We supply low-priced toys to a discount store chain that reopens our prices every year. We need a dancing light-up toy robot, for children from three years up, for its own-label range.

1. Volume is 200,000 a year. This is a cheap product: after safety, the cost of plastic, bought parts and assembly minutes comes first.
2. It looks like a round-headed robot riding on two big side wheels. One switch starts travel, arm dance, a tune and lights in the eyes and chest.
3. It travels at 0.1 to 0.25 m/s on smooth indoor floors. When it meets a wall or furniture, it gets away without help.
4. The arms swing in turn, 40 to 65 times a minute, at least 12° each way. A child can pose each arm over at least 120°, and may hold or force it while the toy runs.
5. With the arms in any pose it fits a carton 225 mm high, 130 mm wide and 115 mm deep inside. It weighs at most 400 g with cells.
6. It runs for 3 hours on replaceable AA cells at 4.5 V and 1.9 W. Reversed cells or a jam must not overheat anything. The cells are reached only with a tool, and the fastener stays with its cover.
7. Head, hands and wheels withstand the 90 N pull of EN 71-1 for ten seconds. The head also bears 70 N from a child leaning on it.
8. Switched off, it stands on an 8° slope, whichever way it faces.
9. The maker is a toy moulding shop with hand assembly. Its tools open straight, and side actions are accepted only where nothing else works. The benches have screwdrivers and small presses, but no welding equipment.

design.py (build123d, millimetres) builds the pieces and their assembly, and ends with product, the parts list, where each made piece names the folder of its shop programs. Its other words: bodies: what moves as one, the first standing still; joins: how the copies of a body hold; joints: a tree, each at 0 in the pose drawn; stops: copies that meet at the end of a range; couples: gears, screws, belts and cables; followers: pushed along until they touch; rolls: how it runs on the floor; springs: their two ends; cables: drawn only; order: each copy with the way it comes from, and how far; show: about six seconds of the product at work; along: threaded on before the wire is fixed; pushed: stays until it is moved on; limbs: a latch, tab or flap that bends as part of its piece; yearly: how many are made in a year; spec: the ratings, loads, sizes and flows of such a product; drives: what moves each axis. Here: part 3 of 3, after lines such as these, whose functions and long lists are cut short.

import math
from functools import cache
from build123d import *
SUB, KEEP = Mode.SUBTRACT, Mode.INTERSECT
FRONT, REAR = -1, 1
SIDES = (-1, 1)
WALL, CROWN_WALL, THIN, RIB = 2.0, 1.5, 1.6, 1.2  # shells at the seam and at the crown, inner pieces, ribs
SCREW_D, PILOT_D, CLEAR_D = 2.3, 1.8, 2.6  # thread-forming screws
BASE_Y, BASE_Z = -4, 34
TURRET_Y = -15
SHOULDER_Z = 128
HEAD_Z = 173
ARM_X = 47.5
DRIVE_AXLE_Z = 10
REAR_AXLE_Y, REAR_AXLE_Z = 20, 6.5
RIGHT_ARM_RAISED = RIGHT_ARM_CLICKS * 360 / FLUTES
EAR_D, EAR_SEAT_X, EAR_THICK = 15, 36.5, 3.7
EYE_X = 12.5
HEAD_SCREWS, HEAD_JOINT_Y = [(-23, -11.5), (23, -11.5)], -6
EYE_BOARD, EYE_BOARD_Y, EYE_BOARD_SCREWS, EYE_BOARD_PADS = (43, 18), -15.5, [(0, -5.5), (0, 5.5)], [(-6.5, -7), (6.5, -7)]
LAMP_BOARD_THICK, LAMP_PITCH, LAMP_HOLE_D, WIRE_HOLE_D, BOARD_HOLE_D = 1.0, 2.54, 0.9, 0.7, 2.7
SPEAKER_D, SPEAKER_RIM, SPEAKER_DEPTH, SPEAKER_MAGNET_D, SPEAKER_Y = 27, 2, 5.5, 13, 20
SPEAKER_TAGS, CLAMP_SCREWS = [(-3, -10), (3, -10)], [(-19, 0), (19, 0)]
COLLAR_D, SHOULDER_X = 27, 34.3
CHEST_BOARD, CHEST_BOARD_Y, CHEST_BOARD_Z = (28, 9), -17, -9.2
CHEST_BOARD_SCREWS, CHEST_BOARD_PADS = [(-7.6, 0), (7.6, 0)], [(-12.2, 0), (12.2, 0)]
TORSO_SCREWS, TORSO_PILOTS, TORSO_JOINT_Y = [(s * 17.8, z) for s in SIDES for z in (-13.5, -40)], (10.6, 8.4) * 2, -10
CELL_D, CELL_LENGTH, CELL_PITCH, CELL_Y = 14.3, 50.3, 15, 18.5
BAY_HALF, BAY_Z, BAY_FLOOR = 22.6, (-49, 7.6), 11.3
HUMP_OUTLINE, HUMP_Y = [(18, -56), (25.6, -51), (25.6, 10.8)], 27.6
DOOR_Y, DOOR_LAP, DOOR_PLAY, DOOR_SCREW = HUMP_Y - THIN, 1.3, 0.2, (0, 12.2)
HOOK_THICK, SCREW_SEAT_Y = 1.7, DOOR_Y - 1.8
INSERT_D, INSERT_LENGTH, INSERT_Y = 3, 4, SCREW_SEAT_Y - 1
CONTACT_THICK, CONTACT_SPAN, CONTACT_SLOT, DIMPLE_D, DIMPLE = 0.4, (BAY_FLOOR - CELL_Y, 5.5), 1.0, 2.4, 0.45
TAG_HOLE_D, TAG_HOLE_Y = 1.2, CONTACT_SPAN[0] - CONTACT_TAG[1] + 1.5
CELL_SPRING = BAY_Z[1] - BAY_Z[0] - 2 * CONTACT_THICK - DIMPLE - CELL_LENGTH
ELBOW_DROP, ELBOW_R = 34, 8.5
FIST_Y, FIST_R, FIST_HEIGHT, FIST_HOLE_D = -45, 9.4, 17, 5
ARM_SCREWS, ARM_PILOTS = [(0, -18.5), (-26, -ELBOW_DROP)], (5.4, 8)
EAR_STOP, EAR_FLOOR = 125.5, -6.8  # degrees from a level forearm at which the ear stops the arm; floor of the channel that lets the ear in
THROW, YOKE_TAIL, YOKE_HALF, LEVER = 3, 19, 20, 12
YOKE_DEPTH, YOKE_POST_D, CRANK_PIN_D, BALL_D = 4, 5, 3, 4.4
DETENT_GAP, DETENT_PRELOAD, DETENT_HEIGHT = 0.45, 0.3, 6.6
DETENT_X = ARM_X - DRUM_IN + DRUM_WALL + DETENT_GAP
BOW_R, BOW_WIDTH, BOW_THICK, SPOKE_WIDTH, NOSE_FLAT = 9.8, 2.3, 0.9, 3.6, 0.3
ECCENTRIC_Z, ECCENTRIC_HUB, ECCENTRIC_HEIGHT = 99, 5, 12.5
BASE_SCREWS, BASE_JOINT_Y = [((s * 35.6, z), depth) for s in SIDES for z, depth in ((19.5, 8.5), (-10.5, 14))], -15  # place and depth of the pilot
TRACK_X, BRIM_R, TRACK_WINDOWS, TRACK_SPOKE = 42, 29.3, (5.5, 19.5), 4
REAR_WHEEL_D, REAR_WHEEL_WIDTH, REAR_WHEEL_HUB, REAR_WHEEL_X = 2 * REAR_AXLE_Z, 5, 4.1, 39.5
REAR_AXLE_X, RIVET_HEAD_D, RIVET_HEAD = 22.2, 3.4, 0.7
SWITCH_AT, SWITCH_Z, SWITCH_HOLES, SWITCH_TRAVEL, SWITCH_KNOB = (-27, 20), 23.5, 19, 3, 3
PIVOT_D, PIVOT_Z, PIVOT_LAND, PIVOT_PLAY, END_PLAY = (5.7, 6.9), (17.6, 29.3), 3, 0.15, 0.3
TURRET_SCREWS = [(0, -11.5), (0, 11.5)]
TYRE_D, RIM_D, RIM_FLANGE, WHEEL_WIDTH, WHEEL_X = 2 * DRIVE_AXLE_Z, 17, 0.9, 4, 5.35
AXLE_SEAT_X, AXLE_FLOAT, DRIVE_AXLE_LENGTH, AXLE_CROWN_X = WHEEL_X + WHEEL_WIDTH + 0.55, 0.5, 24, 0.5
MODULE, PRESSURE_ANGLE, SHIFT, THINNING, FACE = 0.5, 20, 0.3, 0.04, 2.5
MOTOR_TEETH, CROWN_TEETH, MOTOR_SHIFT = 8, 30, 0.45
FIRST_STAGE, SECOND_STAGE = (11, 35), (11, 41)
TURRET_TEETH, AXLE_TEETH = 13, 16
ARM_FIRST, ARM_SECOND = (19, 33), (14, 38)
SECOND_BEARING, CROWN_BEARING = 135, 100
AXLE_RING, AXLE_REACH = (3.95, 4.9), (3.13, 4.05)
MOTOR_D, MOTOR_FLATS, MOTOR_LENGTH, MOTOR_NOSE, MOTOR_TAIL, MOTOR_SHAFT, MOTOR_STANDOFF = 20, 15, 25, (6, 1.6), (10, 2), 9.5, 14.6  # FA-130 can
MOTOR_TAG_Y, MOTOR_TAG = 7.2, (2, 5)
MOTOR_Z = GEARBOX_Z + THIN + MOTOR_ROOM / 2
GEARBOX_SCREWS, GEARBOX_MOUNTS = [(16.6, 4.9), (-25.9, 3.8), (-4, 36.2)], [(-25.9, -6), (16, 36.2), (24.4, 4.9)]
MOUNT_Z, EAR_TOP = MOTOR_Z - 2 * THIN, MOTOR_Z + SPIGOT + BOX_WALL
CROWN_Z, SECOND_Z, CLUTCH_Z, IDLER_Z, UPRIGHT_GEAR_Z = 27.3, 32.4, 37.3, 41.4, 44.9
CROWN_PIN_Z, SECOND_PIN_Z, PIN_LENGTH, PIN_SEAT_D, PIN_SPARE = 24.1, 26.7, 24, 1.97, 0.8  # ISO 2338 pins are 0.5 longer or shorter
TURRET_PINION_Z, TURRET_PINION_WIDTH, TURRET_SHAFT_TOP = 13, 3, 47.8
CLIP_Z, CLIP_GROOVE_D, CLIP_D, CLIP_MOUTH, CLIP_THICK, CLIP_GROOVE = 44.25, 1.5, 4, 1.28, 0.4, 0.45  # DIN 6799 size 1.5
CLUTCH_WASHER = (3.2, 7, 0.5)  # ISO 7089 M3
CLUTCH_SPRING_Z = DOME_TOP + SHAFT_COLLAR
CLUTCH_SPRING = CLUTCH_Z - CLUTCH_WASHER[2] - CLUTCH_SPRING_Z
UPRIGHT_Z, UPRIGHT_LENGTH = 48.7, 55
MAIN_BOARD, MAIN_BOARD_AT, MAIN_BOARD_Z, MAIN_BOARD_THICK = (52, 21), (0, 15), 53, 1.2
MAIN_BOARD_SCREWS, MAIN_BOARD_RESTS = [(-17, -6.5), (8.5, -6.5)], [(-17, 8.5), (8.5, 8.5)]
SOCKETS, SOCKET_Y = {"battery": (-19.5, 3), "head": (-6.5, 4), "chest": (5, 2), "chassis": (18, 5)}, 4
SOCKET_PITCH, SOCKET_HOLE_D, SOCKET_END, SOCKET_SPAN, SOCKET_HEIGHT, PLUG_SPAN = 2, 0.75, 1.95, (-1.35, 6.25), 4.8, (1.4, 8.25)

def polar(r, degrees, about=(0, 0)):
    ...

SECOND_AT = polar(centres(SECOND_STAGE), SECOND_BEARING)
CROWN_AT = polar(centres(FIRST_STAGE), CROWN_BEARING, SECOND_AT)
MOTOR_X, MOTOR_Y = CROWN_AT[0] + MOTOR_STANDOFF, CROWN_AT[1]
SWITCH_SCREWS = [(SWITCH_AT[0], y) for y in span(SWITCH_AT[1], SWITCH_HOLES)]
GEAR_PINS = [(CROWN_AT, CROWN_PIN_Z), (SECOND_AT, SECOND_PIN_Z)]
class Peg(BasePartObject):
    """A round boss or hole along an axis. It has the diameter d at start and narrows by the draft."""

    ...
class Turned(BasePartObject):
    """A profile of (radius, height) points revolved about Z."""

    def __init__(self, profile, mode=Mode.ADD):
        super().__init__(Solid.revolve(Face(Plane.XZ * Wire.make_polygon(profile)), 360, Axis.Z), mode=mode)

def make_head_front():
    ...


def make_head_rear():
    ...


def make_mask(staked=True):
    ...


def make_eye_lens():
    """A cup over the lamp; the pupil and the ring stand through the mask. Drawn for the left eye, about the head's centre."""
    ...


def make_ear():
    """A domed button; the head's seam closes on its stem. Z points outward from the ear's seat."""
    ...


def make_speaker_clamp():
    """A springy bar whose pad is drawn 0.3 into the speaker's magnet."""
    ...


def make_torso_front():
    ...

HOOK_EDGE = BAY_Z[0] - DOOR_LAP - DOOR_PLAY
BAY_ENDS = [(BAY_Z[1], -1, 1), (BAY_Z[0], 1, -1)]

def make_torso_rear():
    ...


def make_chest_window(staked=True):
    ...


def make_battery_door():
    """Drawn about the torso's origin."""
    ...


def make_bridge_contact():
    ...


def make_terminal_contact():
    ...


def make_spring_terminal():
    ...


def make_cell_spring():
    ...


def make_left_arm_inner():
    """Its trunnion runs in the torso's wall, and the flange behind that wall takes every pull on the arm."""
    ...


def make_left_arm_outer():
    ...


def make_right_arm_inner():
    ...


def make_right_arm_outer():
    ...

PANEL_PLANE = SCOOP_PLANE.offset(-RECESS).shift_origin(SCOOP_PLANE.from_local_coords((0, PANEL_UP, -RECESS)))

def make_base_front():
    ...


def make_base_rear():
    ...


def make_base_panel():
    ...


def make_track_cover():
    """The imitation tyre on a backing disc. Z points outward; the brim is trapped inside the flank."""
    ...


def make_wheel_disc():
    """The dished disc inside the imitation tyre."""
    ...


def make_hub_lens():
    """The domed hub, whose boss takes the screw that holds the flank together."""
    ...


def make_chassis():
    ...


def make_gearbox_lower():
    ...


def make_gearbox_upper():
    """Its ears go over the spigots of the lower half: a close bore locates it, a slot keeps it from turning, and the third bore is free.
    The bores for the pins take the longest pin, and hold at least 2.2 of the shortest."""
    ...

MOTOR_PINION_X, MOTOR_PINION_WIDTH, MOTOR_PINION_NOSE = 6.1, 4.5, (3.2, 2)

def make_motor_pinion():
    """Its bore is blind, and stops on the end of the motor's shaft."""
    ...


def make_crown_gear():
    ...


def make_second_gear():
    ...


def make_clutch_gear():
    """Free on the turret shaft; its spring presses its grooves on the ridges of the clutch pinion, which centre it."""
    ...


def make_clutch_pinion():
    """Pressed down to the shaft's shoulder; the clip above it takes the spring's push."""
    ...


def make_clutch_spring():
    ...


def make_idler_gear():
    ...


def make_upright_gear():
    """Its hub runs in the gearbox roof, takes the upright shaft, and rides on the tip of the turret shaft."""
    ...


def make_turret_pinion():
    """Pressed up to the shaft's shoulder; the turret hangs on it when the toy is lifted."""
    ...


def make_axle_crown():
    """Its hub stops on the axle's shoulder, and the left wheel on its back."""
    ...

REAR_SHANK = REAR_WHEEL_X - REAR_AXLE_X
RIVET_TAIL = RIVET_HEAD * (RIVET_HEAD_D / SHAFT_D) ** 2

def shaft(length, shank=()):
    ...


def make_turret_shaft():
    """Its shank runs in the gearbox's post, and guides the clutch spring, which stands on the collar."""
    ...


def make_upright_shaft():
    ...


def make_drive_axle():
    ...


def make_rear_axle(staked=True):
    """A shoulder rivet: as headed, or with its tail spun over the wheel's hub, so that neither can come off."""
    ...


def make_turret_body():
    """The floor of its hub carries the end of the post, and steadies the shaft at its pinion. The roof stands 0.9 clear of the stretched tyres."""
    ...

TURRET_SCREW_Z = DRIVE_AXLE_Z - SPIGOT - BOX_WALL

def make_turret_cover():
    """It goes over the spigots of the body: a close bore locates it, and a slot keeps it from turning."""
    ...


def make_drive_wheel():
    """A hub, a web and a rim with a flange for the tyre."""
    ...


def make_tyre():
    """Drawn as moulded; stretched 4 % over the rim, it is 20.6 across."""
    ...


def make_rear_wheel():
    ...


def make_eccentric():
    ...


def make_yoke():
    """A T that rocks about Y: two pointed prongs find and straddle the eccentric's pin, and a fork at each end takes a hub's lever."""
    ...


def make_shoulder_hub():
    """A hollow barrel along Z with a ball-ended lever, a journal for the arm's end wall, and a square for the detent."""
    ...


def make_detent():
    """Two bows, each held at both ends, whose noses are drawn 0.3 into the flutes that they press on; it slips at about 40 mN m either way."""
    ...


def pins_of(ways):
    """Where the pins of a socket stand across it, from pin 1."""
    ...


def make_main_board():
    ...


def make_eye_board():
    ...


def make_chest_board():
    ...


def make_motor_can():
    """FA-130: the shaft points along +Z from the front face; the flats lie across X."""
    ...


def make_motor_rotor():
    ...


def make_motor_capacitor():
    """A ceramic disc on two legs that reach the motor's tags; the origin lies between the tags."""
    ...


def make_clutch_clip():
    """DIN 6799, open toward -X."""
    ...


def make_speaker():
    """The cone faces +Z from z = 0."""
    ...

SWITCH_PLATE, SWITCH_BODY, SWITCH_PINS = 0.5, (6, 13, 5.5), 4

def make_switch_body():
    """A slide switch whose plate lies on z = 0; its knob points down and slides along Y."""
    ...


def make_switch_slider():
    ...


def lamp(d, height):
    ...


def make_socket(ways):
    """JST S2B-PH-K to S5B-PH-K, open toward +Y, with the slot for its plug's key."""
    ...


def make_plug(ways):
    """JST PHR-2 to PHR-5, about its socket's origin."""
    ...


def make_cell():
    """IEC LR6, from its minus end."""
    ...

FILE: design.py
def pan_screw(d, length, head_d, head, tip_d, tip):
    with BuildPart() as screw:
        Turned([(0, -length), (tip_d / 2, -length), (d / 2, tip - length), (d / 2, 0), (head_d / 2, 0), (head_d / 2, 0.55 * head), (0.33 * head_d, head), (0, head)])
        for turn in (0, 90):
            with Locations(Pos(0, 0, head) * Rot(0, 0, turn)):
                Box(0.55 * head_d, 0.5, 1.6, mode=SUB)
    return screw.part


def tapping_screw(length):
    return pan_screw(SCREW_D, length, 4.4, 1.9, 0.5, 1.84)


def ring(bore, outer, start, end):
    with BuildPart() as washer:
        Peg("Z", (0, 0), outer, start, end)
        Peg("Z", (0, 0), bore, start, end, mode=SUB)
    return washer.part


def in_mesh(turn, teeth, mate, bearing):
    """How far a gear is turned to mesh with one turned by `turn`, from which it lies at that bearing."""
    return (bearing + 180 - (180 - (bearing - turn) * teeth) / mate) % (360 / mate)


SHAFT_TURN = 180 / TURRET_TEETH
SECOND_TURN = in_mesh(SHAFT_TURN, SECOND_STAGE[1], SECOND_STAGE[0], SECOND_BEARING)
CROWN_TURN = in_mesh(SECOND_TURN, FIRST_STAGE[1], FIRST_STAGE[0], CROWN_BEARING)
MOTOR_TURN = (180 - CROWN_TURN * CROWN_TEETH) / MOTOR_TEETH
IDLER_TURN = in_mesh(SHAFT_TURN, *ARM_FIRST, SECOND_BEARING)
UPRIGHT_TURN = in_mesh(IDLER_TURN, *ARM_SECOND, SECOND_BEARING + 180)

if __name__ == "__main__":
    head, torso, base, drive = Pos(0, 0, HEAD_Z), Pos(0, 0, SHOULDER_Z), Pos(0, BASE_Y, BASE_Z), Pos(0, TURRET_Y, 0)
    outward = {s: Rot(0, 90 * s, 0) for s in SIDES}
    backward, forward, downward = Rot(-90, 0, 0), Rot(90, 0, 0), Rot(0, 180, 0)
    arm = {1: torso * Pos(ARM_X, 0, 0), -1: torso * Pos(-ARM_X, 0, 0) * Rot(-RIGHT_ARM_RAISED, 0, 0)}
    flank = {s: base * Pos(s * TRACK_X, 0, 0) * Rot(90, 0, 0) * outward[s] for s in SIDES}
    axle = {s: drive * Pos(0, 0, DRIVE_AXLE_Z) * outward[s] for s in SIDES}
    rear = {s: Pos(0, REAR_AXLE_Y, REAR_AXLE_Z) * outward[s] for s in SIDES}
    motor = drive * Pos(MOTOR_X, MOTOR_Y, MOTOR_Z) * outward[-1]
    switch = drive * Pos(*SWITCH_AT, SWITCH_Z)
    main = drive * Pos(*MAIN_BOARD_AT, MAIN_BOARD_Z)
    port = {name: main * Pos(x, SOCKET_Y, MAIN_BOARD_THICK) for name, (x, _) in SOCKETS.items()}
    eyes = head * Pos(0, EYE_BOARD_Y + LAMP_BOARD_THICK, 0) * forward
    chest = torso * Pos(0, CHEST_BOARD_Y + LAMP_BOARD_THICK, CHEST_BOARD_Z) * forward
    bay_end = {way: torso * Pos(0, CELL_Y, end) * (downward if way < 0 else Location()) for end, way, _ in BAY_ENDS}
    minus_ends = [bay_end[way] * Pos(x, 0, CONTACT_THICK) for way, x in ((1, -CELL_PITCH), (-1, 0), (1, CELL_PITCH))]
    behind = lambda at, y: Pos(at[0], y, at[1]) * backward

    long_screw, short_screw = tapping_screw(8), tapping_screw(6)
    eye_lens, ear, track_cover, wheel_disc, hub_lens = make_eye_lens(), make_ear(), make_track_cover(), make_wheel_disc(), make_hub_lens()
    hub, detent, drive_wheel, tyre, rear_wheel = make_shoulder_hub(), make_detent(), make_drive_wheel(), make_tyre(), make_rear_wheel()
    bridge, cell_spring, cell = make_bridge_contact(), make_cell_spring(), make_cell()
    rear_axle, gear_pin, eye_lamp = make_rear_axle(), shaft(PIN_LENGTH), lamp(5, 8.6)
    socket, plug = ({name: make(ways) for name, (_, ways) in SOCKETS.items()} for make in (make_socket, make_plug))

    assembly = Compound(children=[
        drive * make_chassis(),  # Chassis-1
        base * make_base_front(),  # Base front-1
        base * make_base_rear(),  # Base rear-1
        base * PANEL_PLANE.location * make_base_panel(),  # Base panel-1
        *[base * behind(at, BASE_JOINT_Y + THIN) * long_screw for at, _ in BASE_SCREWS],  # Base screw
        *[flank[s] * track_cover for s in SIDES],  # Track cover
        *[flank[s] * wheel_disc for s in SIDES],  # Wheel disc
        *[flank[s] * hub_lens for s in SIDES],  # Hub lens
        *[flank[s] * Pos(0, 0, -THIN) * downward * long_screw for s in SIDES],  # Flank screw
        *[rear[s] * Pos(0, 0, REAR_AXLE_X) * rear_axle for s in SIDES],  # Rear axle
        *[rear[s] * Pos(0, 0, REAR_WHEEL_X) * rear_wheel for s in SIDES],  # Rear wheel
        switch * make_switch_body(),  # Switch body-1
        switch * Pos(0, -SWITCH_TRAVEL / 2, 0) * make_switch_slider(),  # Switch slider-1
        *[drive * Pos(*at, SWITCH_Z + SWITCH_PLATE) * short_screw for at in SWITCH_SCREWS],  # Switch screw
        drive * make_gearbox_lower(),  # Gearbox lower-1
        drive * make_gearbox_upper(),  # Gearbox upper-1
        *[drive * Pos(*at, EAR_TOP) * long_screw for at in GEARBOX_SCREWS],  # Gearbox screw
        *[drive * Pos(*at, MOTOR_Z) * long_screw for at in GEARBOX_MOUNTS],  # Mount screw
        *[drive * Pos(*at, seat) * gear_pin for at, seat in GEAR_PINS],  # Gear pin
        motor * make_motor_can(),  # Motor can-1
        motor * make_motor_rotor(),  # Motor rotor-1
        drive * Pos(MOTOR_X + MOTOR_LENGTH + 3, MOTOR_Y, MOTOR_Z + 0.9) * make_motor_capacitor(),  # Motor capacitor-1
        motor * Pos(0, 0, MOTOR_STANDOFF - MOTOR_PINION_X - MOTOR_PINION_WIDTH) * Rot(0, 0, MOTOR_TURN) * make_motor_pinion(),  # Motor pinion-1
        drive * Pos(*CROWN_AT, CROWN_Z) * Rot(0, 0, CROWN_TURN) * make_crown_gear(),  # Crown gear-1
        drive * Pos(*SECOND_AT, SECOND_Z) * Rot(0, 0, SECOND_TURN) * make_second_gear(),  # Second gear-1
        drive * Pos(0, 0, TURRET_PINION_Z) * make_turret_shaft(),  # Turret shaft-1
        drive * Pos(0, 0, CLUTCH_SPRING_Z + CLUTCH_SPRING) * ring(*CLUTCH_WASHER[:2], 0, CLUTCH_WASHER[2]),  # Clutch washer-1
        drive * Pos(0, 0, CLUTCH_SPRING_Z) * make_clutch_spring(),  # Clutch spring-1
        drive * Pos(0, 0, CLUTCH_Z) * Rot(0, 0, SHAFT_TURN) * make_clutch_gear(),  # Clutch gear-1
        drive * Pos(0, 0, CLUTCH_Z + FACE) * Rot(0, 0, SHAFT_TURN) * make_clutch_pinion(),  # Clutch pinion-1
        drive * Pos(0, 0, CLIP_Z) * make_clutch_clip(),  # Clutch clip-1
        drive * Pos(0, 0, TURRET_PINION_Z) * Rot(0, 0, SHAFT_TURN) * make_turret_pinion(),  # Turret pinion-1
        drive * Pos(*SECOND_AT, IDLER_Z) * Rot(0, 0, IDLER_TURN) * make_idler_gear(),  # Idler gear-1
        drive * Pos(0, 0, UPRIGHT_GEAR_Z) * Rot(0, 0, UPRIGHT_TURN) * make_upright_gear(),  # Upright gear-1
        drive * Pos(0, 0, UPRIGHT_Z) * make_upright_shaft(),  # Upright shaft-1
        drive * Pos(0, 0, ECCENTRIC_Z) * Rot(0, 0, 90) * make_eccentric(),  # Eccentric-1
        drive * make_turret_body(),  # Turret body-1
        drive * make_turret_cover(),  # Turret cover-1
        *[drive * Pos(*at, TURRET_SCREW_Z) * downward * long_screw for at in TURRET_SCREWS],  # Turret screw
        axle[1] * Pos(0, 0, -DRIVE_AXLE_LENGTH / 2) * make_drive_axle(),  # Drive axle-1
        axle[-1] * Pos(0, 0, -AXLE_REACH[1]) * make_axle_crown(),  # Axle crown-1
        *[axle[s] * Pos(0, 0, WHEEL_X) * drive_wheel for s in SIDES],  # Drive wheel
        *[axle[s] * Pos(0, 0, WHEEL_X + RIM_FLANGE) * tyre for s in SIDES],  # Tyre
        main * make_main_board(),  # Main board-1
        *[main * Pos(*at, MAIN_BOARD_THICK) * short_screw for at in MAIN_BOARD_SCREWS],  # Board screw
        port["battery"] * socket["battery"],  # Battery socket-1
        port["battery"] * plug["battery"],  # Battery plug-1
        port["head"] * socket["head"],  # Head socket-1
        port["head"] * plug["head"],  # Head plug-1
        port["chest"] * socket["chest"],  # Chest socket-1
        port["chest"] * plug["chest"],  # Chest plug-1
        port["chassis"] * socket["chassis"],  # Chassis socket-1
        port["chassis"] * plug["chassis"],  # Chassis plug-1
        torso * make_torso_front(),  # Torso front-1
        torso * make_torso_rear(),  # Torso rear-1
        torso * make_chest_window(),  # Chest window-1
        *[torso * behind(at, TORSO_JOINT_Y + THIN) * long_screw for at in TORSO_SCREWS],  # Torso screw
        chest * make_chest_board(),  # Chest board-1
        chest * Pos(0, 0, LAMP_BOARD_THICK) * lamp(3, 5.2),  # Chest lamp-1
        *[chest * Pos(*at, 0) * downward * short_screw for at in CHEST_BOARD_SCREWS],  # Chest screw
        torso * Pos(0, -LEVER, 0) * make_yoke(),  # Yoke-1
        torso * behind((0, 0), YOKE_DEPTH / 2 + 0.2 - LEVER) * ring(2.7, 6, 0, 0.5),  # Yoke washer-1
        torso * behind((0, 0), YOKE_DEPTH / 2 + 0.7 - LEVER) * long_screw,  # Yoke screw-1
        *[bay_end[way] * Pos(CELL_PITCH / 2, 0, 0) * Rot(0, 0, turn) * bridge for way, turn in zip(SIDES, (180, 0))],  # Bridge contact
        bay_end[-1] * Pos(-CELL_PITCH, 0, 0) * make_terminal_contact(),  # Terminal contact-1
        bay_end[1] * Pos(-CELL_PITCH, 0, 0) * make_spring_terminal(),  # Spring terminal-1
        *[place * cell_spring for place in minus_ends],  # Cell spring

        *[place * Pos(0, 0, CELL_SPRING) * cell for place in minus_ends],  # Cell
        torso * make_battery_door(),  # Battery door-1
        torso * behind(DOOR_SCREW, SCREW_SEAT_Y + THIN) * pan_screw(2, 8, 4, 1.6, 1.5, 0.25),  # Door screw-1
        torso * behind(DOOR_SCREW, SCREW_SEAT_Y) * ring(1.98, 4, -0.5, -0.1),  # Door screw keeper-1
        torso * behind(DOOR_SCREW, INSERT_Y) * ring(2, INSERT_D, -INSERT_LENGTH, 0),  # Door insert-1
        *[torso * outward[s] * Pos(0, 0, YOKE_HALF) * hub for s in SIDES],  # Shoulder hub
        *[torso * outward[s] * Pos(0, 0, DETENT_X) * detent for s in SIDES],  # Detent
        *[torso * outward[s] * Pos(0, 0, DETENT_X + DETENT_HEIGHT) * long_screw for s in SIDES],  # Hub screw
        arm[-1] * make_right_arm_inner(),  # Right arm inner-1
        arm[-1] * make_right_arm_outer(),  # Right arm outer-1
        arm[1] * make_left_arm_inner(),  # Left arm inner-1
        arm[1] * make_left_arm_outer(),  # Left arm outer-1
        *[arm[s] * Pos(-s * RIB, *at) * outward[-s] * short_screw for s in SIDES for at in ARM_SCREWS],  # Arm screw
        head * make_head_front(),  # Head front-1
        head * make_head_rear(),  # Head rear-1
        head * make_mask(),  # Mask-1
        *[head * Rot(0, turn, 0) * eye_lens for turn in (180, 0)],  # Eye lens
        *[head * outward[s] * Pos(0, 0, EAR_SEAT_X) * ear for s in SIDES],  # Ear
        *[head * behind(at, HEAD_JOINT_Y + THIN) * long_screw for at in HEAD_SCREWS],  # Head screw
        eyes * make_eye_board(),  # Eye board-1
        *[eyes * Pos(s * EYE_X, 0, LAMP_BOARD_THICK) * eye_lamp for s in SIDES],  # Eye lamp
        *[eyes * Pos(*at, 0) * downward * short_screw for at in EYE_BOARD_SCREWS],  # Eye screw
        head * behind((0, 0), SPEAKER_Y) * make_speaker(),  # Speaker-1
        head * behind((0, 0), SPEAKER_Y - SPEAKER_DEPTH) * make_speaker_clamp(),  # Speaker clamp-1
        *[head * behind(at, SPEAKER_Y - SPEAKER_DEPTH - THIN) * downward * long_screw for at in CLAMP_SCREWS],  # Clamp screw
    ])

UP, DOWN, AHEAD, BACK, LEFT, RIGHT = [0, 0, 1], [0, 0, -1], [0, -1, 0], [0, 1, 0], [1, 0, 0], [-1, 0, 0]
WHITE, BLACK = "white plastic", "black plastic"
MOTOR_NAME = "FA-130 brushed motor 4.5 V, 9000 rpm at 1 mN m, stalls at 3.8 mN m, knurled shaft"
SWITCH_NAME = "slide switch SPDT 1 A 30 V, holes 19 mm, knob 10 mm"
MOTOR_RPM, MOTOR_RATED, STAGE_EFFICIENCY = 9000, 0.001, 0.88
TO_SHAFT = CROWN_TEETH / MOTOR_TEETH * FIRST_STAGE[1] / FIRST_STAGE[0] * SECOND_STAGE[1] / SECOND_STAGE[0]
TO_UPRIGHT = ARM_FIRST[1] / ARM_FIRST[0] * ARM_SECOND[1] / ARM_SECOND[0]
YOKE_ROCK = round(math.degrees(math.asin(THROW / YOKE_TAIL)))
ARM_SWING = round(math.degrees(math.asin(THROW / YOKE_TAIL * YOKE_HALF / LEVER)))
BOWS, BOW_ROOT, BOW_REACH = (("front", FRONT), ("rear", REAR)), 4.7, BOW_R + BOW_WIDTH  # the part of a detent's bow that lies clear of its boss
# N m at the turret shaft: the clutch slips at 0.038 greased and 0.05 dry; on the cells the motor would stall at 0.088
CLUTCH_SLIP = 0.05
CLICK_RANGE = (-35.7, EAR_STOP)  # from a level forearm: the fist meets the fender, and the forearm's channel the ear


def made(name, material, finish, **more):
    return {name: {"folder": name.lower().replace(" ", "_"), "material": material, "finish": finish, **more}}


def copies(name, count, first=1):
    return [f"{name}-{k}" for k in range(first, first + count)]


def put(names, way=None, travel=30, **more):
    return {"put": [names] if isinstance(names, str) else names, **({"from": way, "travel": travel} if way else {}), **more}


def on_drive(at, z):
    return [at[0], at[1] + TURRET_Y, z]


def hinge(name, on, at, axis, **more):
    return {"name": name, "type": "hinge", "on": on, "moves": name, "at": at, "axis": axis, **more}


def wire(socket, pin, colour, *way, end, rises=90):
    """A lead from one pin of a plug, through the points of its way, to the tag or pad that it is soldered to. Behind its plug it turns back in a bend that rises at the given angle."""
    middle, ways = SOCKETS[socket]
    x, y, z = on_drive((MAIN_BOARD_AT[0] + middle + pins_of(ways)[pin - 1], MAIN_BOARD_AT[1] + SOCKET_Y + PLUG_SPAN[1]), MAIN_BOARD_Z + MAIN_BOARD_THICK + SOCKET_HEIGHT / 2)
    aside, up = (round(v, 1) for v in polar(LEAD_BEND, rises))
    bend = [((x + aside, y + LEAD_BEND, z + up), (aside, 0, up)), ((x + 2 * aside, y, z + 2 * up), AHEAD)] if rises else []
    d = 1.0 if socket in ("battery", "chassis") else 0.8
    return {"d": d, "finish": f"{colour} plastic", "through": [["frame", list(p), list(w)] for p, w in (((x, y, z), BACK), *bend, *way, end)]}


def plugs_in(name):
    """A plug is pushed in from behind, under the waist, once the piece that its leads are soldered to is in place."""
    return put(f"{name.title()} plug-1", BACK, 10)


def arm_steps(side, k, out, inward):
    return {"group": f"{side} arm", "steps": [
        put(f"{side.title()} arm inner-1"), put(f"Shoulder hub-{k}", inward), put(f"Detent-{k}", out), put(f"Hub screw-{k}", out),
        put(f"{side.title()} arm outer-1", out), put(copies("Arm screw", 2, 2 * k - 1), inward)]}


def flank_steps(k, out, inward):
    return {"group": f"flank {k}", "steps": [put(f"Track cover-{k}"), put(f"Wheel disc-{k}", out), put(f"Hub lens-{k}", out), put(f"Flank screw-{k}", inward)]}


def wheel_steps(k, out):
    return {"group": f"wheel {k}", "steps": [put(f"Drive wheel-{k}"), put(f"Tyre-{k}", out)]}


TAG_X, TAG_Z = MOTOR_X + MOTOR_LENGTH + MOTOR_TAG[1] - 0.6, MOTOR_Z + 0.9
PIN_TOP = SWITCH_Z + SWITCH_BODY[2] + 3
LEAD_BEND = 3.2

product = {
    "name": "Dancing light-up toy robot",
    "yearly": 200000,
    "pieces": {
        **made("Head front", "ABS", WHITE), **made("Head rear", "ABS", WHITE), **made("Mask", "ABS", BLACK, set=True), **made("Ear", "ABS", BLACK),
        **made("Eye lens", "PC", "#a9c6d8 translucent plastic"), **made("Speaker clamp", "ABS", WHITE, flexible=True),
        **made("Torso front", "ABS", WHITE), **made("Torso rear", "ABS", WHITE), **made("Battery door", "ABS", WHITE),
        **made("Chest window", "PC", "#10241f translucent plastic", set=True),
        **made("Left arm inner", "ABS", WHITE), **made("Left arm outer", "ABS", WHITE), **made("Right arm inner", "ABS", WHITE), **made("Right arm outer", "ABS", WHITE),
        **made("Base front", "ABS", WHITE), **made("Base rear", "ABS", WHITE), **made("Base panel", "ABS", "#555a64 plastic"),
        **made("Track cover", "ABS", BLACK), **made("Wheel disc", "ABS", WHITE), **made("Hub lens", "ABS", "#6aa8dc plastic"),
        **made("Chassis", "ABS", WHITE), **made("Gearbox lower", "ABS", BLACK), **made("Gearbox upper", "ABS", BLACK),
        **made("Turret body", "acetal (POM)", WHITE), **made("Turret cover", "ABS", WHITE),
        **made("Drive wheel", "ABS", WHITE), **made("Tyre", "TPE", "black rubber"), **made("Rear wheel", "ABS", BLACK),
        **made("Motor pinion", "PA6", "#e8dfc0 plastic"), **made("Crown gear", "acetal (POM)", WHITE), **made("Second gear", "PA6", "#e8dfc0 plastic"),
        **made("Clutch gear", "acetal (POM)", WHITE), **made("Clutch pinion", "PA6", "#e8dfc0 plastic"), **made("Idler gear", "acetal (POM)", WHITE),
        **made("Upright gear", "PA6", "#e8dfc0 plastic"), **made("Turret pinion", "brass C360", "brass"), **made("Axle crown", "acetal (POM)", WHITE),
        **made("Eccentric", "PA6", "#e8dfc0 plastic"), **made("Yoke", "acetal (POM)", WHITE), **made("Shoulder hub", "PA6", "#e8dfc0 plastic"),
        **made("Detent", "acetal (POM)", WHITE, flexible=True),
        **{k: v for name in ("Turret shaft", "Upright shaft", "Drive axle") for k, v in made(name, "cold-heading steel C10C", "nickel").items()},
        **made("Rear axle", "cold-heading steel C10C", "nickel", set=True),
        **made("Clutch spring", "spring steel", "steel"), **made("Cell spring", "spring steel", "nickel"),
        **made("Bridge contact", "steel DC01", "nickel"), **made("Terminal contact", "steel DC01", "nickel"), **made("Spring terminal", "steel DC01", "nickel"),
        **made("Main board", "FR4", "green"), **made("Eye board", "FR4", "green"), **made("Chest board", "FR4", "green"),
        **{f"{name} screw": {"bought": "TAPPING 2.3x8"} for name in ("Base", "Flank", "Gearbox", "Mount", "Turret", "Torso", "Yoke", "Hub", "Head", "Clamp")},
        **{f"{name} screw": {"bought": "TAPPING 2.3x6"} for name in ("Switch", "Board", "Chest", "Arm", "Eye")},
        "Door screw": {"bought": "ISO7045 M2x8"}, "Door insert": {"bought": "INSERT M2x4"},
        "Door screw keeper": {"bought": "nylon retaining washer for M2 screws, 4 x 0.4", "material": "PA6", "finish": WHITE},
        "Clutch clip": {"bought": "DIN6799 1.5"}, "Clutch washer": {"bought": "ISO7089 M3"}, "Yoke washer": {"bought": "ISO7089 M2.5"}, "Gear pin": {"bought": "ISO2338 2x24"},
        "Cell": {"bought": "CELL AA", "grams": 23},
        "Motor can": {"bought": MOTOR_NAME, "material": "steel", "finish": "zinc steel", "grams": 12},
        "Motor rotor": {"bought": MOTOR_NAME, "material": "steel", "finish": "steel", "grams": 5},
        "Motor capacitor": {"bought": "ceramic disc capacitor 100 nF 50 V", "material": "ceramic", "finish": "#c8702a plastic", "grams": 0.1},
        "Switch body": {"bought": SWITCH_NAME, "material": "steel", "finish": "zinc steel", "grams": 1.2},
        "Switch slider": {"bought": SWITCH_NAME, "material": "acetal (POM)", "finish": BLACK, "grams": 0.3},
        "Speaker": {"bought": "speaker 27 mm 8 ohm 0.25 W", "material": "steel", "finish": "zinc steel", "grams": 5},
        "Eye lamp": {"bought": "5 mm LED lamp, blue, 3 V 20 mA", "material": "epoxy", "finish": "clear", "grams": 0.3},
        "Chest lamp": {"bought": "3 mm LED lamp, white, 3 V 20 mA", "material": "epoxy", "finish": "clear", "grams": 0.15},
        **{f"{name.title()} socket": {"bought": f"JST S{ways}B-PH-K socket 2 A", "material": "PA6", "finish": WHITE, "grams": round(0.07 * ways, 2)} for name, (_, ways) in SOCKETS.items()},
        **{f"{name.title()} plug": {"bought": f"JST PHR-{ways} plug 2 A", "material": "PA6", "finish": WHITE, "grams": round(0.07 * ways, 2)} for name, (_, ways) in SOCKETS.items()},
    },
    "bodies": {
        "frame": ["Chassis-1"],
        "motor rotor": ["Motor rotor-1", "Motor pinion-1"],
        "crown gear": ["Crown gear-1"],
        "second gear": ["Second gear-1"],
        # The clutch gear is free on this shaft: it turns with it up to the slip torque
        "turret shaft": ["Turret shaft-1", "Clutch washer-1", "Clutch spring-1", "Clutch gear-1", "Clutch pinion-1", "Clutch clip-1", "Turret pinion-1"],
        "idler gear": ["Idler gear-1"],
        "upright shaft": ["Upright gear-1", "Upright shaft-1", "Eccentric-1"],
        "turret": ["Turret body-1", "Turret cover-1", *copies("Turret screw", 2)],
        "drive axle": ["Drive axle-1", "Axle crown-1", *copies("Drive wheel", 2), *copies("Tyre", 2)],
        "right rear wheel": ["Rear axle-1", "Rear wheel-1"],
        "left rear wheel": ["Rear axle-2", "Rear wheel-2"],
        "yoke": ["Yoke-1"],
        "right shoulder": ["Shoulder hub-1", "Detent-1", "Hub screw-1"],
        "left shoulder": ["Shoulder hub-2", "Detent-2", "Hub screw-2"],
        "right arm": ["Right arm inner-1", "Right arm outer-1", *copies("Arm screw", 2)],
        "left arm": ["Left arm inner-1", "Left arm outer-1", *copies("Arm screw", 2, 3)],
        "switch": ["Switch slider-1"],
    },
    "joins": [
        ["Mask-1", "Head front-1", "stake"], ["Chest window-1", "Torso front-1", "stake"], ["Base panel-1", "Base front-1", "glue"],
        ["Motor pinion-1", "Motor rotor-1", "press"], ["Motor capacitor-1", "Motor can-1", "solder"],
        ["Clutch pinion-1", "Turret shaft-1", "press"], ["Turret pinion-1", "Turret shaft-1", "press"],
        ["Upright gear-1", "Upright shaft-1", "press"], ["Eccentric-1", "Upright shaft-1", "press"],
        ["Clutch clip-1", "Turret shaft-1", "snap"], ["Axle crown-1", "Drive axle-1", "press"],
        # The insert is melted in, and the keeper is pushed over the screw's thread
        ["Door insert-1", "Torso rear-1", "press"], ["Door screw keeper-1", "Door screw-1", "press"],
        ["Chest lamp-1", "Chest board-1", "solder"],
        ["Cell spring-1", "Spring terminal-1", "crimp"], ["Cell spring-2", "Bridge contact-1", "crimp"], ["Cell spring-3", "Bridge contact-2", "crimp"],
        # The tyres are stretched over their rims, and the contacts hold by their barbs
        *(join for k in (1, 2) for join in (
            [f"Drive wheel-{k}", "Drive axle-1", "press"], [f"Tyre-{k}", f"Drive wheel-{k}", "press"],
            [f"Rear axle-{k}", f"Rear wheel-{k}", "stake"], [f"Eye lamp-{k}", "Eye board-1", "solder"],
            [f"Gear pin-{k}", "Gearbox lower-1", "press"], [f"Bridge contact-{k}", "Torso rear-1", "press"])),
        ["Terminal contact-1", "Torso rear-1", "press"], ["Spring terminal-1", "Torso rear-1", "press"],
        # The plugs hold by their friction latches and can be pulled out
        *(join for name in map(str.title, SOCKETS) for join in ([f"{name} socket-1", "Main board-1", "solder"], [f"{name} plug-1", f"{name} socket-1", "press"])),
    ],
    "joints": [
        hinge("turret", "frame", on_drive((0, 0), sum(PIVOT_Z) / 2), UP),
        hinge("drive axle", "turret", on_drive((0, 0), DRIVE_AXLE_Z), LEFT),
        hinge("right rear wheel", "frame", [-REAR_WHEEL_X, REAR_AXLE_Y, REAR_AXLE_Z], LEFT),
        hinge("left rear wheel", "frame", [REAR_WHEEL_X, REAR_AXLE_Y, REAR_AXLE_Z], LEFT),
        hinge("turret shaft", "frame", on_drive((0, 0), sum(PIVOT_Z) / 2), UP),
        hinge("second gear", "frame", on_drive(SECOND_AT, SECOND_Z + FACE), UP),
        hinge("crown gear", "frame", on_drive(CROWN_AT, CROWN_Z + FACE), UP),
        hinge("motor rotor", "frame", on_drive((MOTOR_X, MOTOR_Y), MOTOR_Z), LEFT),
        hinge("idler gear", "frame", on_drive(SECOND_AT, IDLER_Z + FACE), UP),
        hinge("upright shaft", "frame", on_drive((0, 0), UPRIGHT_Z), UP),
        # Yoke and shoulders have no stops: their ranges are what the eccentric's throw gives
        hinge("yoke", "frame", [0, -LEVER, SHOULDER_Z], BACK, range=[-YOKE_ROCK, YOKE_ROCK]),
        hinge("left shoulder", "frame", [SHOULDER_X - 1, 0, SHOULDER_Z], RIGHT, range=[-ARM_SWING, ARM_SWING]),
        hinge("right shoulder", "frame", [1 - SHOULDER_X, 0, SHOULDER_Z], RIGHT, range=[-ARM_SWING, ARM_SWING]),
        hinge("left arm", "left shoulder", [DETENT_X - 2, 0, SHOULDER_Z], RIGHT, range=list(CLICK_RANGE), holds_by=["left rear bow", "Left arm inner-1"]),
        hinge("right arm", "right shoulder", [2 - DETENT_X, 0, SHOULDER_Z], RIGHT, range=[a - RIGHT_ARM_RAISED for a in CLICK_RANGE], holds_by=["right rear bow", "Right arm inner-1"]),
        {"name": "switch", "type": "slide", "on": "frame", "moves": "switch", "at": on_drive(SWITCH_AT, SWITCH_Z + 2), "axis": BACK, "range": [0, SWITCH_TRAVEL]},
    ],
    "stops": [
        *({"joint": "switch", "at": at, "between": ["Switch slider-1", "Switch body-1"]} for at in (0, SWITCH_TRAVEL)),
        *({"joint": f"{side} arm", "at": at - raised, "between": [f"{side.title()} arm inner-1", meets]}
          for side, raised, ear_copy in (("right", RIGHT_ARM_RAISED, "Ear-1"), ("left", 0, "Ear-2")) for at, meets in zip(CLICK_RANGE, ("Base front-1", ear_copy))),
    ],
    "couples": [
        {"follows": "second gear", "drive": "turret shaft", "ratio": -SECOND_STAGE[1] / SECOND_STAGE[0], "between": ["Second gear-1", "Clutch gear-1"]},
        {"follows": "crown gear", "drive": "second gear", "ratio": -FIRST_STAGE[1] / FIRST_STAGE[0], "between": ["Crown gear-1", "Second gear-1"]},
        {"follows": "motor rotor", "drive": "crown gear", "ratio": CROWN_TEETH / MOTOR_TEETH, "between": ["Motor pinion-1", "Crown gear-1"]},
        {"follows": "idler gear", "drive": "turret shaft", "ratio": -ARM_FIRST[0] / ARM_FIRST[1], "between": ["Idler gear-1", "Clutch pinion-1"]},
        {"follows": "upright shaft", "drive": "idler gear", "ratio": -ARM_SECOND[0] / ARM_SECOND[1], "between": ["Upright gear-1", "Idler gear-1"]},
    ],
    "followers": [
        *({"joint": f"{side} {bow} bow", "between": [f"Detent-{k}", f"{side.title()} arm inner-1"], "toward": -1} for side, k in (("right", 1), ("left", 2)) for bow, _ in BOWS),
        # The axle is geared 13:16 to the difference between the turns of the turret shaft and of the turret
        {"joint": "drive axle", "between": ["Axle crown-1", "Turret pinion-1"], "pushed": True},
        {"joint": "yoke", "between": ["Yoke-1", "Eccentric-1"], "pushed": True},
        *({"joint": f"{side} shoulder", "between": [f"Shoulder hub-{k}", "Yoke-1"], "pushed": True} for side, k in (("right", 1), ("left", 2))),
    ],
    "springs": [{"copy": "Clutch spring-1", "from": ["turret shaft", on_drive((0, 0), CLUTCH_SPRING_Z)], "to": ["turret shaft", on_drive((0, 0), CLUTCH_SPRING_Z + CLUTCH_SPRING)]}],
    # Each bow of a detent lifts about the line of its two spokes
    "limbs": [{"name": f"{side} {bow} bow", "of": f"Detent-{k}", "box": [[-BOW_REACH, min(b * BOW_ROOT, b * BOW_REACH), -2], [BOW_REACH, max(b * BOW_ROOT, b * BOW_REACH), 2]], "range": [0, 6],
               "at": [s * (DETENT_X + BOW_THICK / 2), 0, SHOULDER_Z], "axis": [0, 0, -s * b]} for side, k, s in (("right", 1, -1), ("left", 2, 1)) for bow, b in BOWS],
    # The turret shaft drives the axle, or swings the turret when the wheels are blocked; the clutch limits its peak.
    "drives": [
        {"joint": "turret shaft", "by": ["Motor can-1", "Motor rotor-1"], "rated": round(MOTOR_RATED * TO_SHAFT * STAGE_EFFICIENCY ** 3, 3), "peak": CLUTCH_SLIP, "speed": round(6 * MOTOR_RPM / TO_SHAFT)},
    ],
    "rolls": {"along": AHEAD, "wheels": [["drive axle", *copies("Tyre", 2)], ["right rear wheel", "Rear wheel-1"], ["left rear wheel", "Rear wheel-2"]], "driven_by": "drive axle"},
    # Supply: 4.5 V from three AA cells, 0.4 A running, on the "battery" plug, through a MOSFET against reversed cells and a 0.75 A resettable fuse.
    # Switch (the only stop): the "chassis" plug, in the plus line before all loads.
    # Motor: the "chassis" plug, from the switched rail through a fuse of its own, which holds 0.5 A and trips by 1 A; stalled on the cells it draws 1.2 A.
    # Speaker: the "head" plug, from the sound chip's transistor, 0.12 A. Eye lamps and chest lamp: the "head" and "chest" plugs, from two chip outputs, 0.03 A.
    # Leads are 26 AWG for cells, switch and motor, and 28 AWG for the rest; none crosses a moving joint. The black battery lead has a loop for plugging.
    "cables": [
        wire("battery", 1, "red", ((-12, 7, 66), (0.3, -0.4, 1)), ((-7, 5.5, 82), UP), ((-6.5, 6.5, 98), UP), ((5, 7, 114), (1, 0, 1.2)),
             end=((CELL_PITCH, CELL_Y + TAG_HOLE_Y, SHOULDER_Z + BAY_Z[1] - CONTACT_THICK), UP), rises=40),
        wire("battery", 3, "black", ((-19, -2, 62), (0.6, -1, 0)), ((-12, -5, 64.5), (1, 0, 0.7)), ((-11, 1, 71), (-0.2, 1, 0.8)),
             end=((-CELL_PITCH, CELL_Y + TAG_HOLE_Y, SHOULDER_Z + BAY_Z[0]), UP), rises=40),
        wire("chassis", 1, "red", ((25.5, 15.5, 55), (1, 0, -0.6)), ((31, 13.5, 45), (0.3, -0.2, -1)), end=(on_drive((TAG_X, MOTOR_Y + MOTOR_TAG_Y), TAG_Z), DOWN), rises=0),
        wire("chassis", 2, "black", ((24, 17, 53), (1, 0, -1)), ((28.5, 10, 47), (0.3, -1, -0.3)), ((32, 0, 43), (0.2, -0.7, -1)), end=(on_drive((TAG_X, MOTOR_Y - MOTOR_TAG_Y), TAG_Z), DOWN), rises=0),
        *(wire("chassis", pin, "orange", ((12 + s, 18.5 + 0.6 * s, 52), (-1, 0.5, -1)), ((-18, 19.5 + 0.6 * s, 45 + 0.8 * s), RIGHT), ((-26, 12 - 2 * s, 41 + s), (-0.3, -1, -0.8)),
               end=(on_drive((SWITCH_AT[0], SWITCH_AT[1] + (1 - s) * SWITCH_PINS / 2), PIN_TOP), DOWN), rises=0) for pin, s in ((4, 1), (5, -1))),
        *(wire("chest", pin, colour, ((5 + s, 4, 68), (0, -1, 1.5)), ((s * 7, -4.5, 86), (s * 0.2, 0, 1)), ((s * 11, -4.5, 110), UP),
               end=((s * CHEST_BOARD_PADS[1][0], CHEST_BOARD_Y + LAMP_BOARD_THICK, SHOULDER_Z + CHEST_BOARD_Z), AHEAD)) for pin, s, colour in ((1, 1, "yellow"), (2, -1, "black"))),
        *(wire("head", pin, colour, ((-4.5 + s, 4, 68), (0, -1, 1.5)), ((-6 + s * 0.7, 0.5, 86), UP), ((-6 + s * 0.7, 0, 100), UP), ((s * 1.5, -2, 140), UP), ((s * 2.5, -2, 155), UP),
               end=((s * EYE_BOARD_PADS[1][0], EYE_BOARD_Y + LAMP_BOARD_THICK, HEAD_Z + EYE_BOARD_PADS[1][1]), AHEAD)) for pin, s, colour in ((1, 1, "blue"), (2, -1, "black"))),
        *(wire("head", pin, "white", ((-8.5 + s, 4, 68), (0, -1, 1.5)), ((-9 + s * 0.7, 2.5, 100), UP), ((s * 1.5, 2, 140), UP), ((s * 2, 3, 153), UP),
               end=((s * SPEAKER_TAGS[1][0], SPEAKER_Y - SPEAKER_RIM - 1.2, HEAD_Z + SPEAKER_TAGS[1][1]), BACK)) for pin, s in ((3, 1), (4, -1))),
    ],
    # The toy is built lying on its face: the chest hooks into the nose, and these two shells then seat all that comes in from behind.
    "order": [
        put("Base front-1"), put("Base panel-1", AHEAD), flank_steps(1, RIGHT, LEFT), put("@flank 1", BACK, 50), flank_steps(2, LEFT, RIGHT), put("@flank 2", BACK, 50),
        {"group": "chest", "steps": [
            put("Torso front-1"), put("Chest window-1", AHEAD),
            {"group": "chest light", "steps": [put("Chest board-1"), put("Chest lamp-1", AHEAD)]}, put("@chest light", BACK), put(copies("Chest screw", 2), BACK)]},
        put("@chest", BACK, 70),
        {"group": "running gear", "steps": [
            put("Chassis-1"),
            *(put(f"Rear axle-{k}", path=[[-s * (REAR_SHANK + REAR_WHEEL_HUB + RIVET_TAIL), 0, 0], [0, 0, -20]]) for k, s in enumerate(SIDES, 1)), put("Rear wheel-1", RIGHT), put("Rear wheel-2", LEFT),
            put(["Switch body-1", "Switch slider-1"], UP), put(copies("Switch screw", 2), UP),
            {"group": "drive unit", "steps": [
                put("Gearbox lower-1"), put(copies("Gear pin", 2), UP),
                # The brass pinion goes on while the shaft is bare: a sleeve on the shaft's collar takes the press's force
                put("Turret shaft-1", UP, 50), put("Turret body-1", DOWN), put("Turret pinion-1", DOWN), put("Crown gear-1", UP), put("Second gear-1", UP),
                {"group": "motor", "steps": [put(["Motor can-1", "Motor rotor-1"]), put("Motor pinion-1", RIGHT), put("Motor capacitor-1", UP)]}, put("@motor", UP, 40),
                # The clutch pinion is pressed on with the shaft's lower end on an anvil, through the open turret
                put("Clutch spring-1", UP), put("Clutch washer-1", UP), put("Clutch gear-1", UP), put("Clutch pinion-1", UP), put("Clutch clip-1", LEFT, 40), put("Idler gear-1", UP),
                {"group": "gearbox cover", "steps": [put("Upright gear-1"), put("Upright shaft-1", UP), put("Gearbox upper-1", UP, 80), put("Eccentric-1", UP)]},
                put("@gearbox cover", UP), put(copies("Gearbox screw", 3), UP),
                {"group": "wheel set", "steps": [put("Drive axle-1"), put("Axle crown-1", LEFT), wheel_steps(1, RIGHT), put("@wheel 1", RIGHT), wheel_steps(2, LEFT), put("@wheel 2", LEFT)]}, put("@wheel set", DOWN),
                put("Turret cover-1", DOWN), put(copies("Turret screw", 2), DOWN)]},
            put("@drive unit", UP, 50), put(copies("Mount screw", 3), UP),
            {"group": "board", "steps": [put("Main board-1"), put([f"{name.title()} socket-1" for name in SOCKETS], UP)]}, put("@board", path=[[0, 0, 10], [0, 50, 0]]), put(copies("Board screw", 2), UP), plugs_in("chassis")]},
        put("@running gear", BACK, 100), put("Yoke-1", BACK, 60), put("Yoke washer-1", BACK), put("Yoke screw-1", BACK), plugs_in("chest"),
        arm_steps("right", 1, RIGHT, LEFT), put("@right arm", BACK, 90), arm_steps("left", 2, LEFT, RIGHT), put("@left arm", BACK, 90),
        {"group": "head", "steps": [
            put("Head front-1"), put("Mask-1", AHEAD, 40), put(copies("Eye lens", 2), BACK),
            {"group": "eye light", "steps": [put("Eye board-1"), put(copies("Eye lamp", 2), AHEAD)]}, put("@eye light", BACK), put(copies("Eye screw", 2), BACK), put(copies("Ear", 2), BACK),
            {"group": "back of head", "steps": [put("Head rear-1"), put("Speaker-1", AHEAD), put("Speaker clamp-1", AHEAD), put(copies("Clamp screw", 2), AHEAD)]},
            put("@back of head", BACK, 40), put(copies("Head screw", 2), BACK, 40)]},
        put("@head", BACK, 60), plugs_in("head"),
        {"group": "back", "steps": [
            put("Torso rear-1"), put("Door insert-1", BACK),
            *(step for spring, contact in ((1, "Spring terminal-1"), (2, "Bridge contact-1"), (3, "Bridge contact-2")) for step in (
                {"group": f"sprung contact {spring}", "steps": [put(contact), put(f"Cell spring-{spring}", DOWN if spring == 2 else UP, 10)]}, put(f"@sprung contact {spring}", BACK))),
            put("Terminal contact-1", BACK)]},
        put("@back", BACK, 60), put(copies("Torso screw", 4), BACK, 45), plugs_in("battery"),
        put("Base rear-1", BACK, 70), put(copies("Base screw", 4), BACK, 70),
        put(copies("Cell", 3), BACK),
        # Screw and keeper are fitted to the door first and go in with it, the screw drawn back
        put("Door screw keeper-1", BACK),
        put("Battery door-1", [0, *polar(1, 55)], 15, turn={"at": [0, HUMP_Y, SHOULDER_Z + HOOK_EDGE + DOOR_PLAY], "axis": RIGHT, "angle": 35}),
        put("Door screw-1", BACK),
    ],
    "show": [
        {"move": {"switch": SWITCH_TRAVEL}, "seconds": 0.4}, {"light": True, "seconds": 0.4},
        {"move": {"turret shaft": -360 * TO_UPRIGHT}, "seconds": 2, "steady": True},
        {"move": {"turret": -360, "turret shaft": -360 * TO_UPRIGHT - 360}, "seconds": 1.2, "steady": True},
        {"move": {"turret shaft": -720 * TO_UPRIGHT}, "seconds": 2, "steady": True},
    ],
    "spec": {"size": [115, None, 203], "grams": 295, "volts": 4.5, "watts": 1.9, "run_hours": 3, "loads": [
        {"on": "Head front-1", "newtons": 90, "way": UP}, {"on": "Head front-1", "newtons": 70, "way": DOWN},
        {"on": "Left arm inner-1", "newtons": 90, "way": LEFT, "at": [ARM_X, FIST_Y, SHOULDER_Z - ELBOW_DROP]}, {"on": "Rear wheel-2", "newtons": 90, "way": LEFT}]},
}
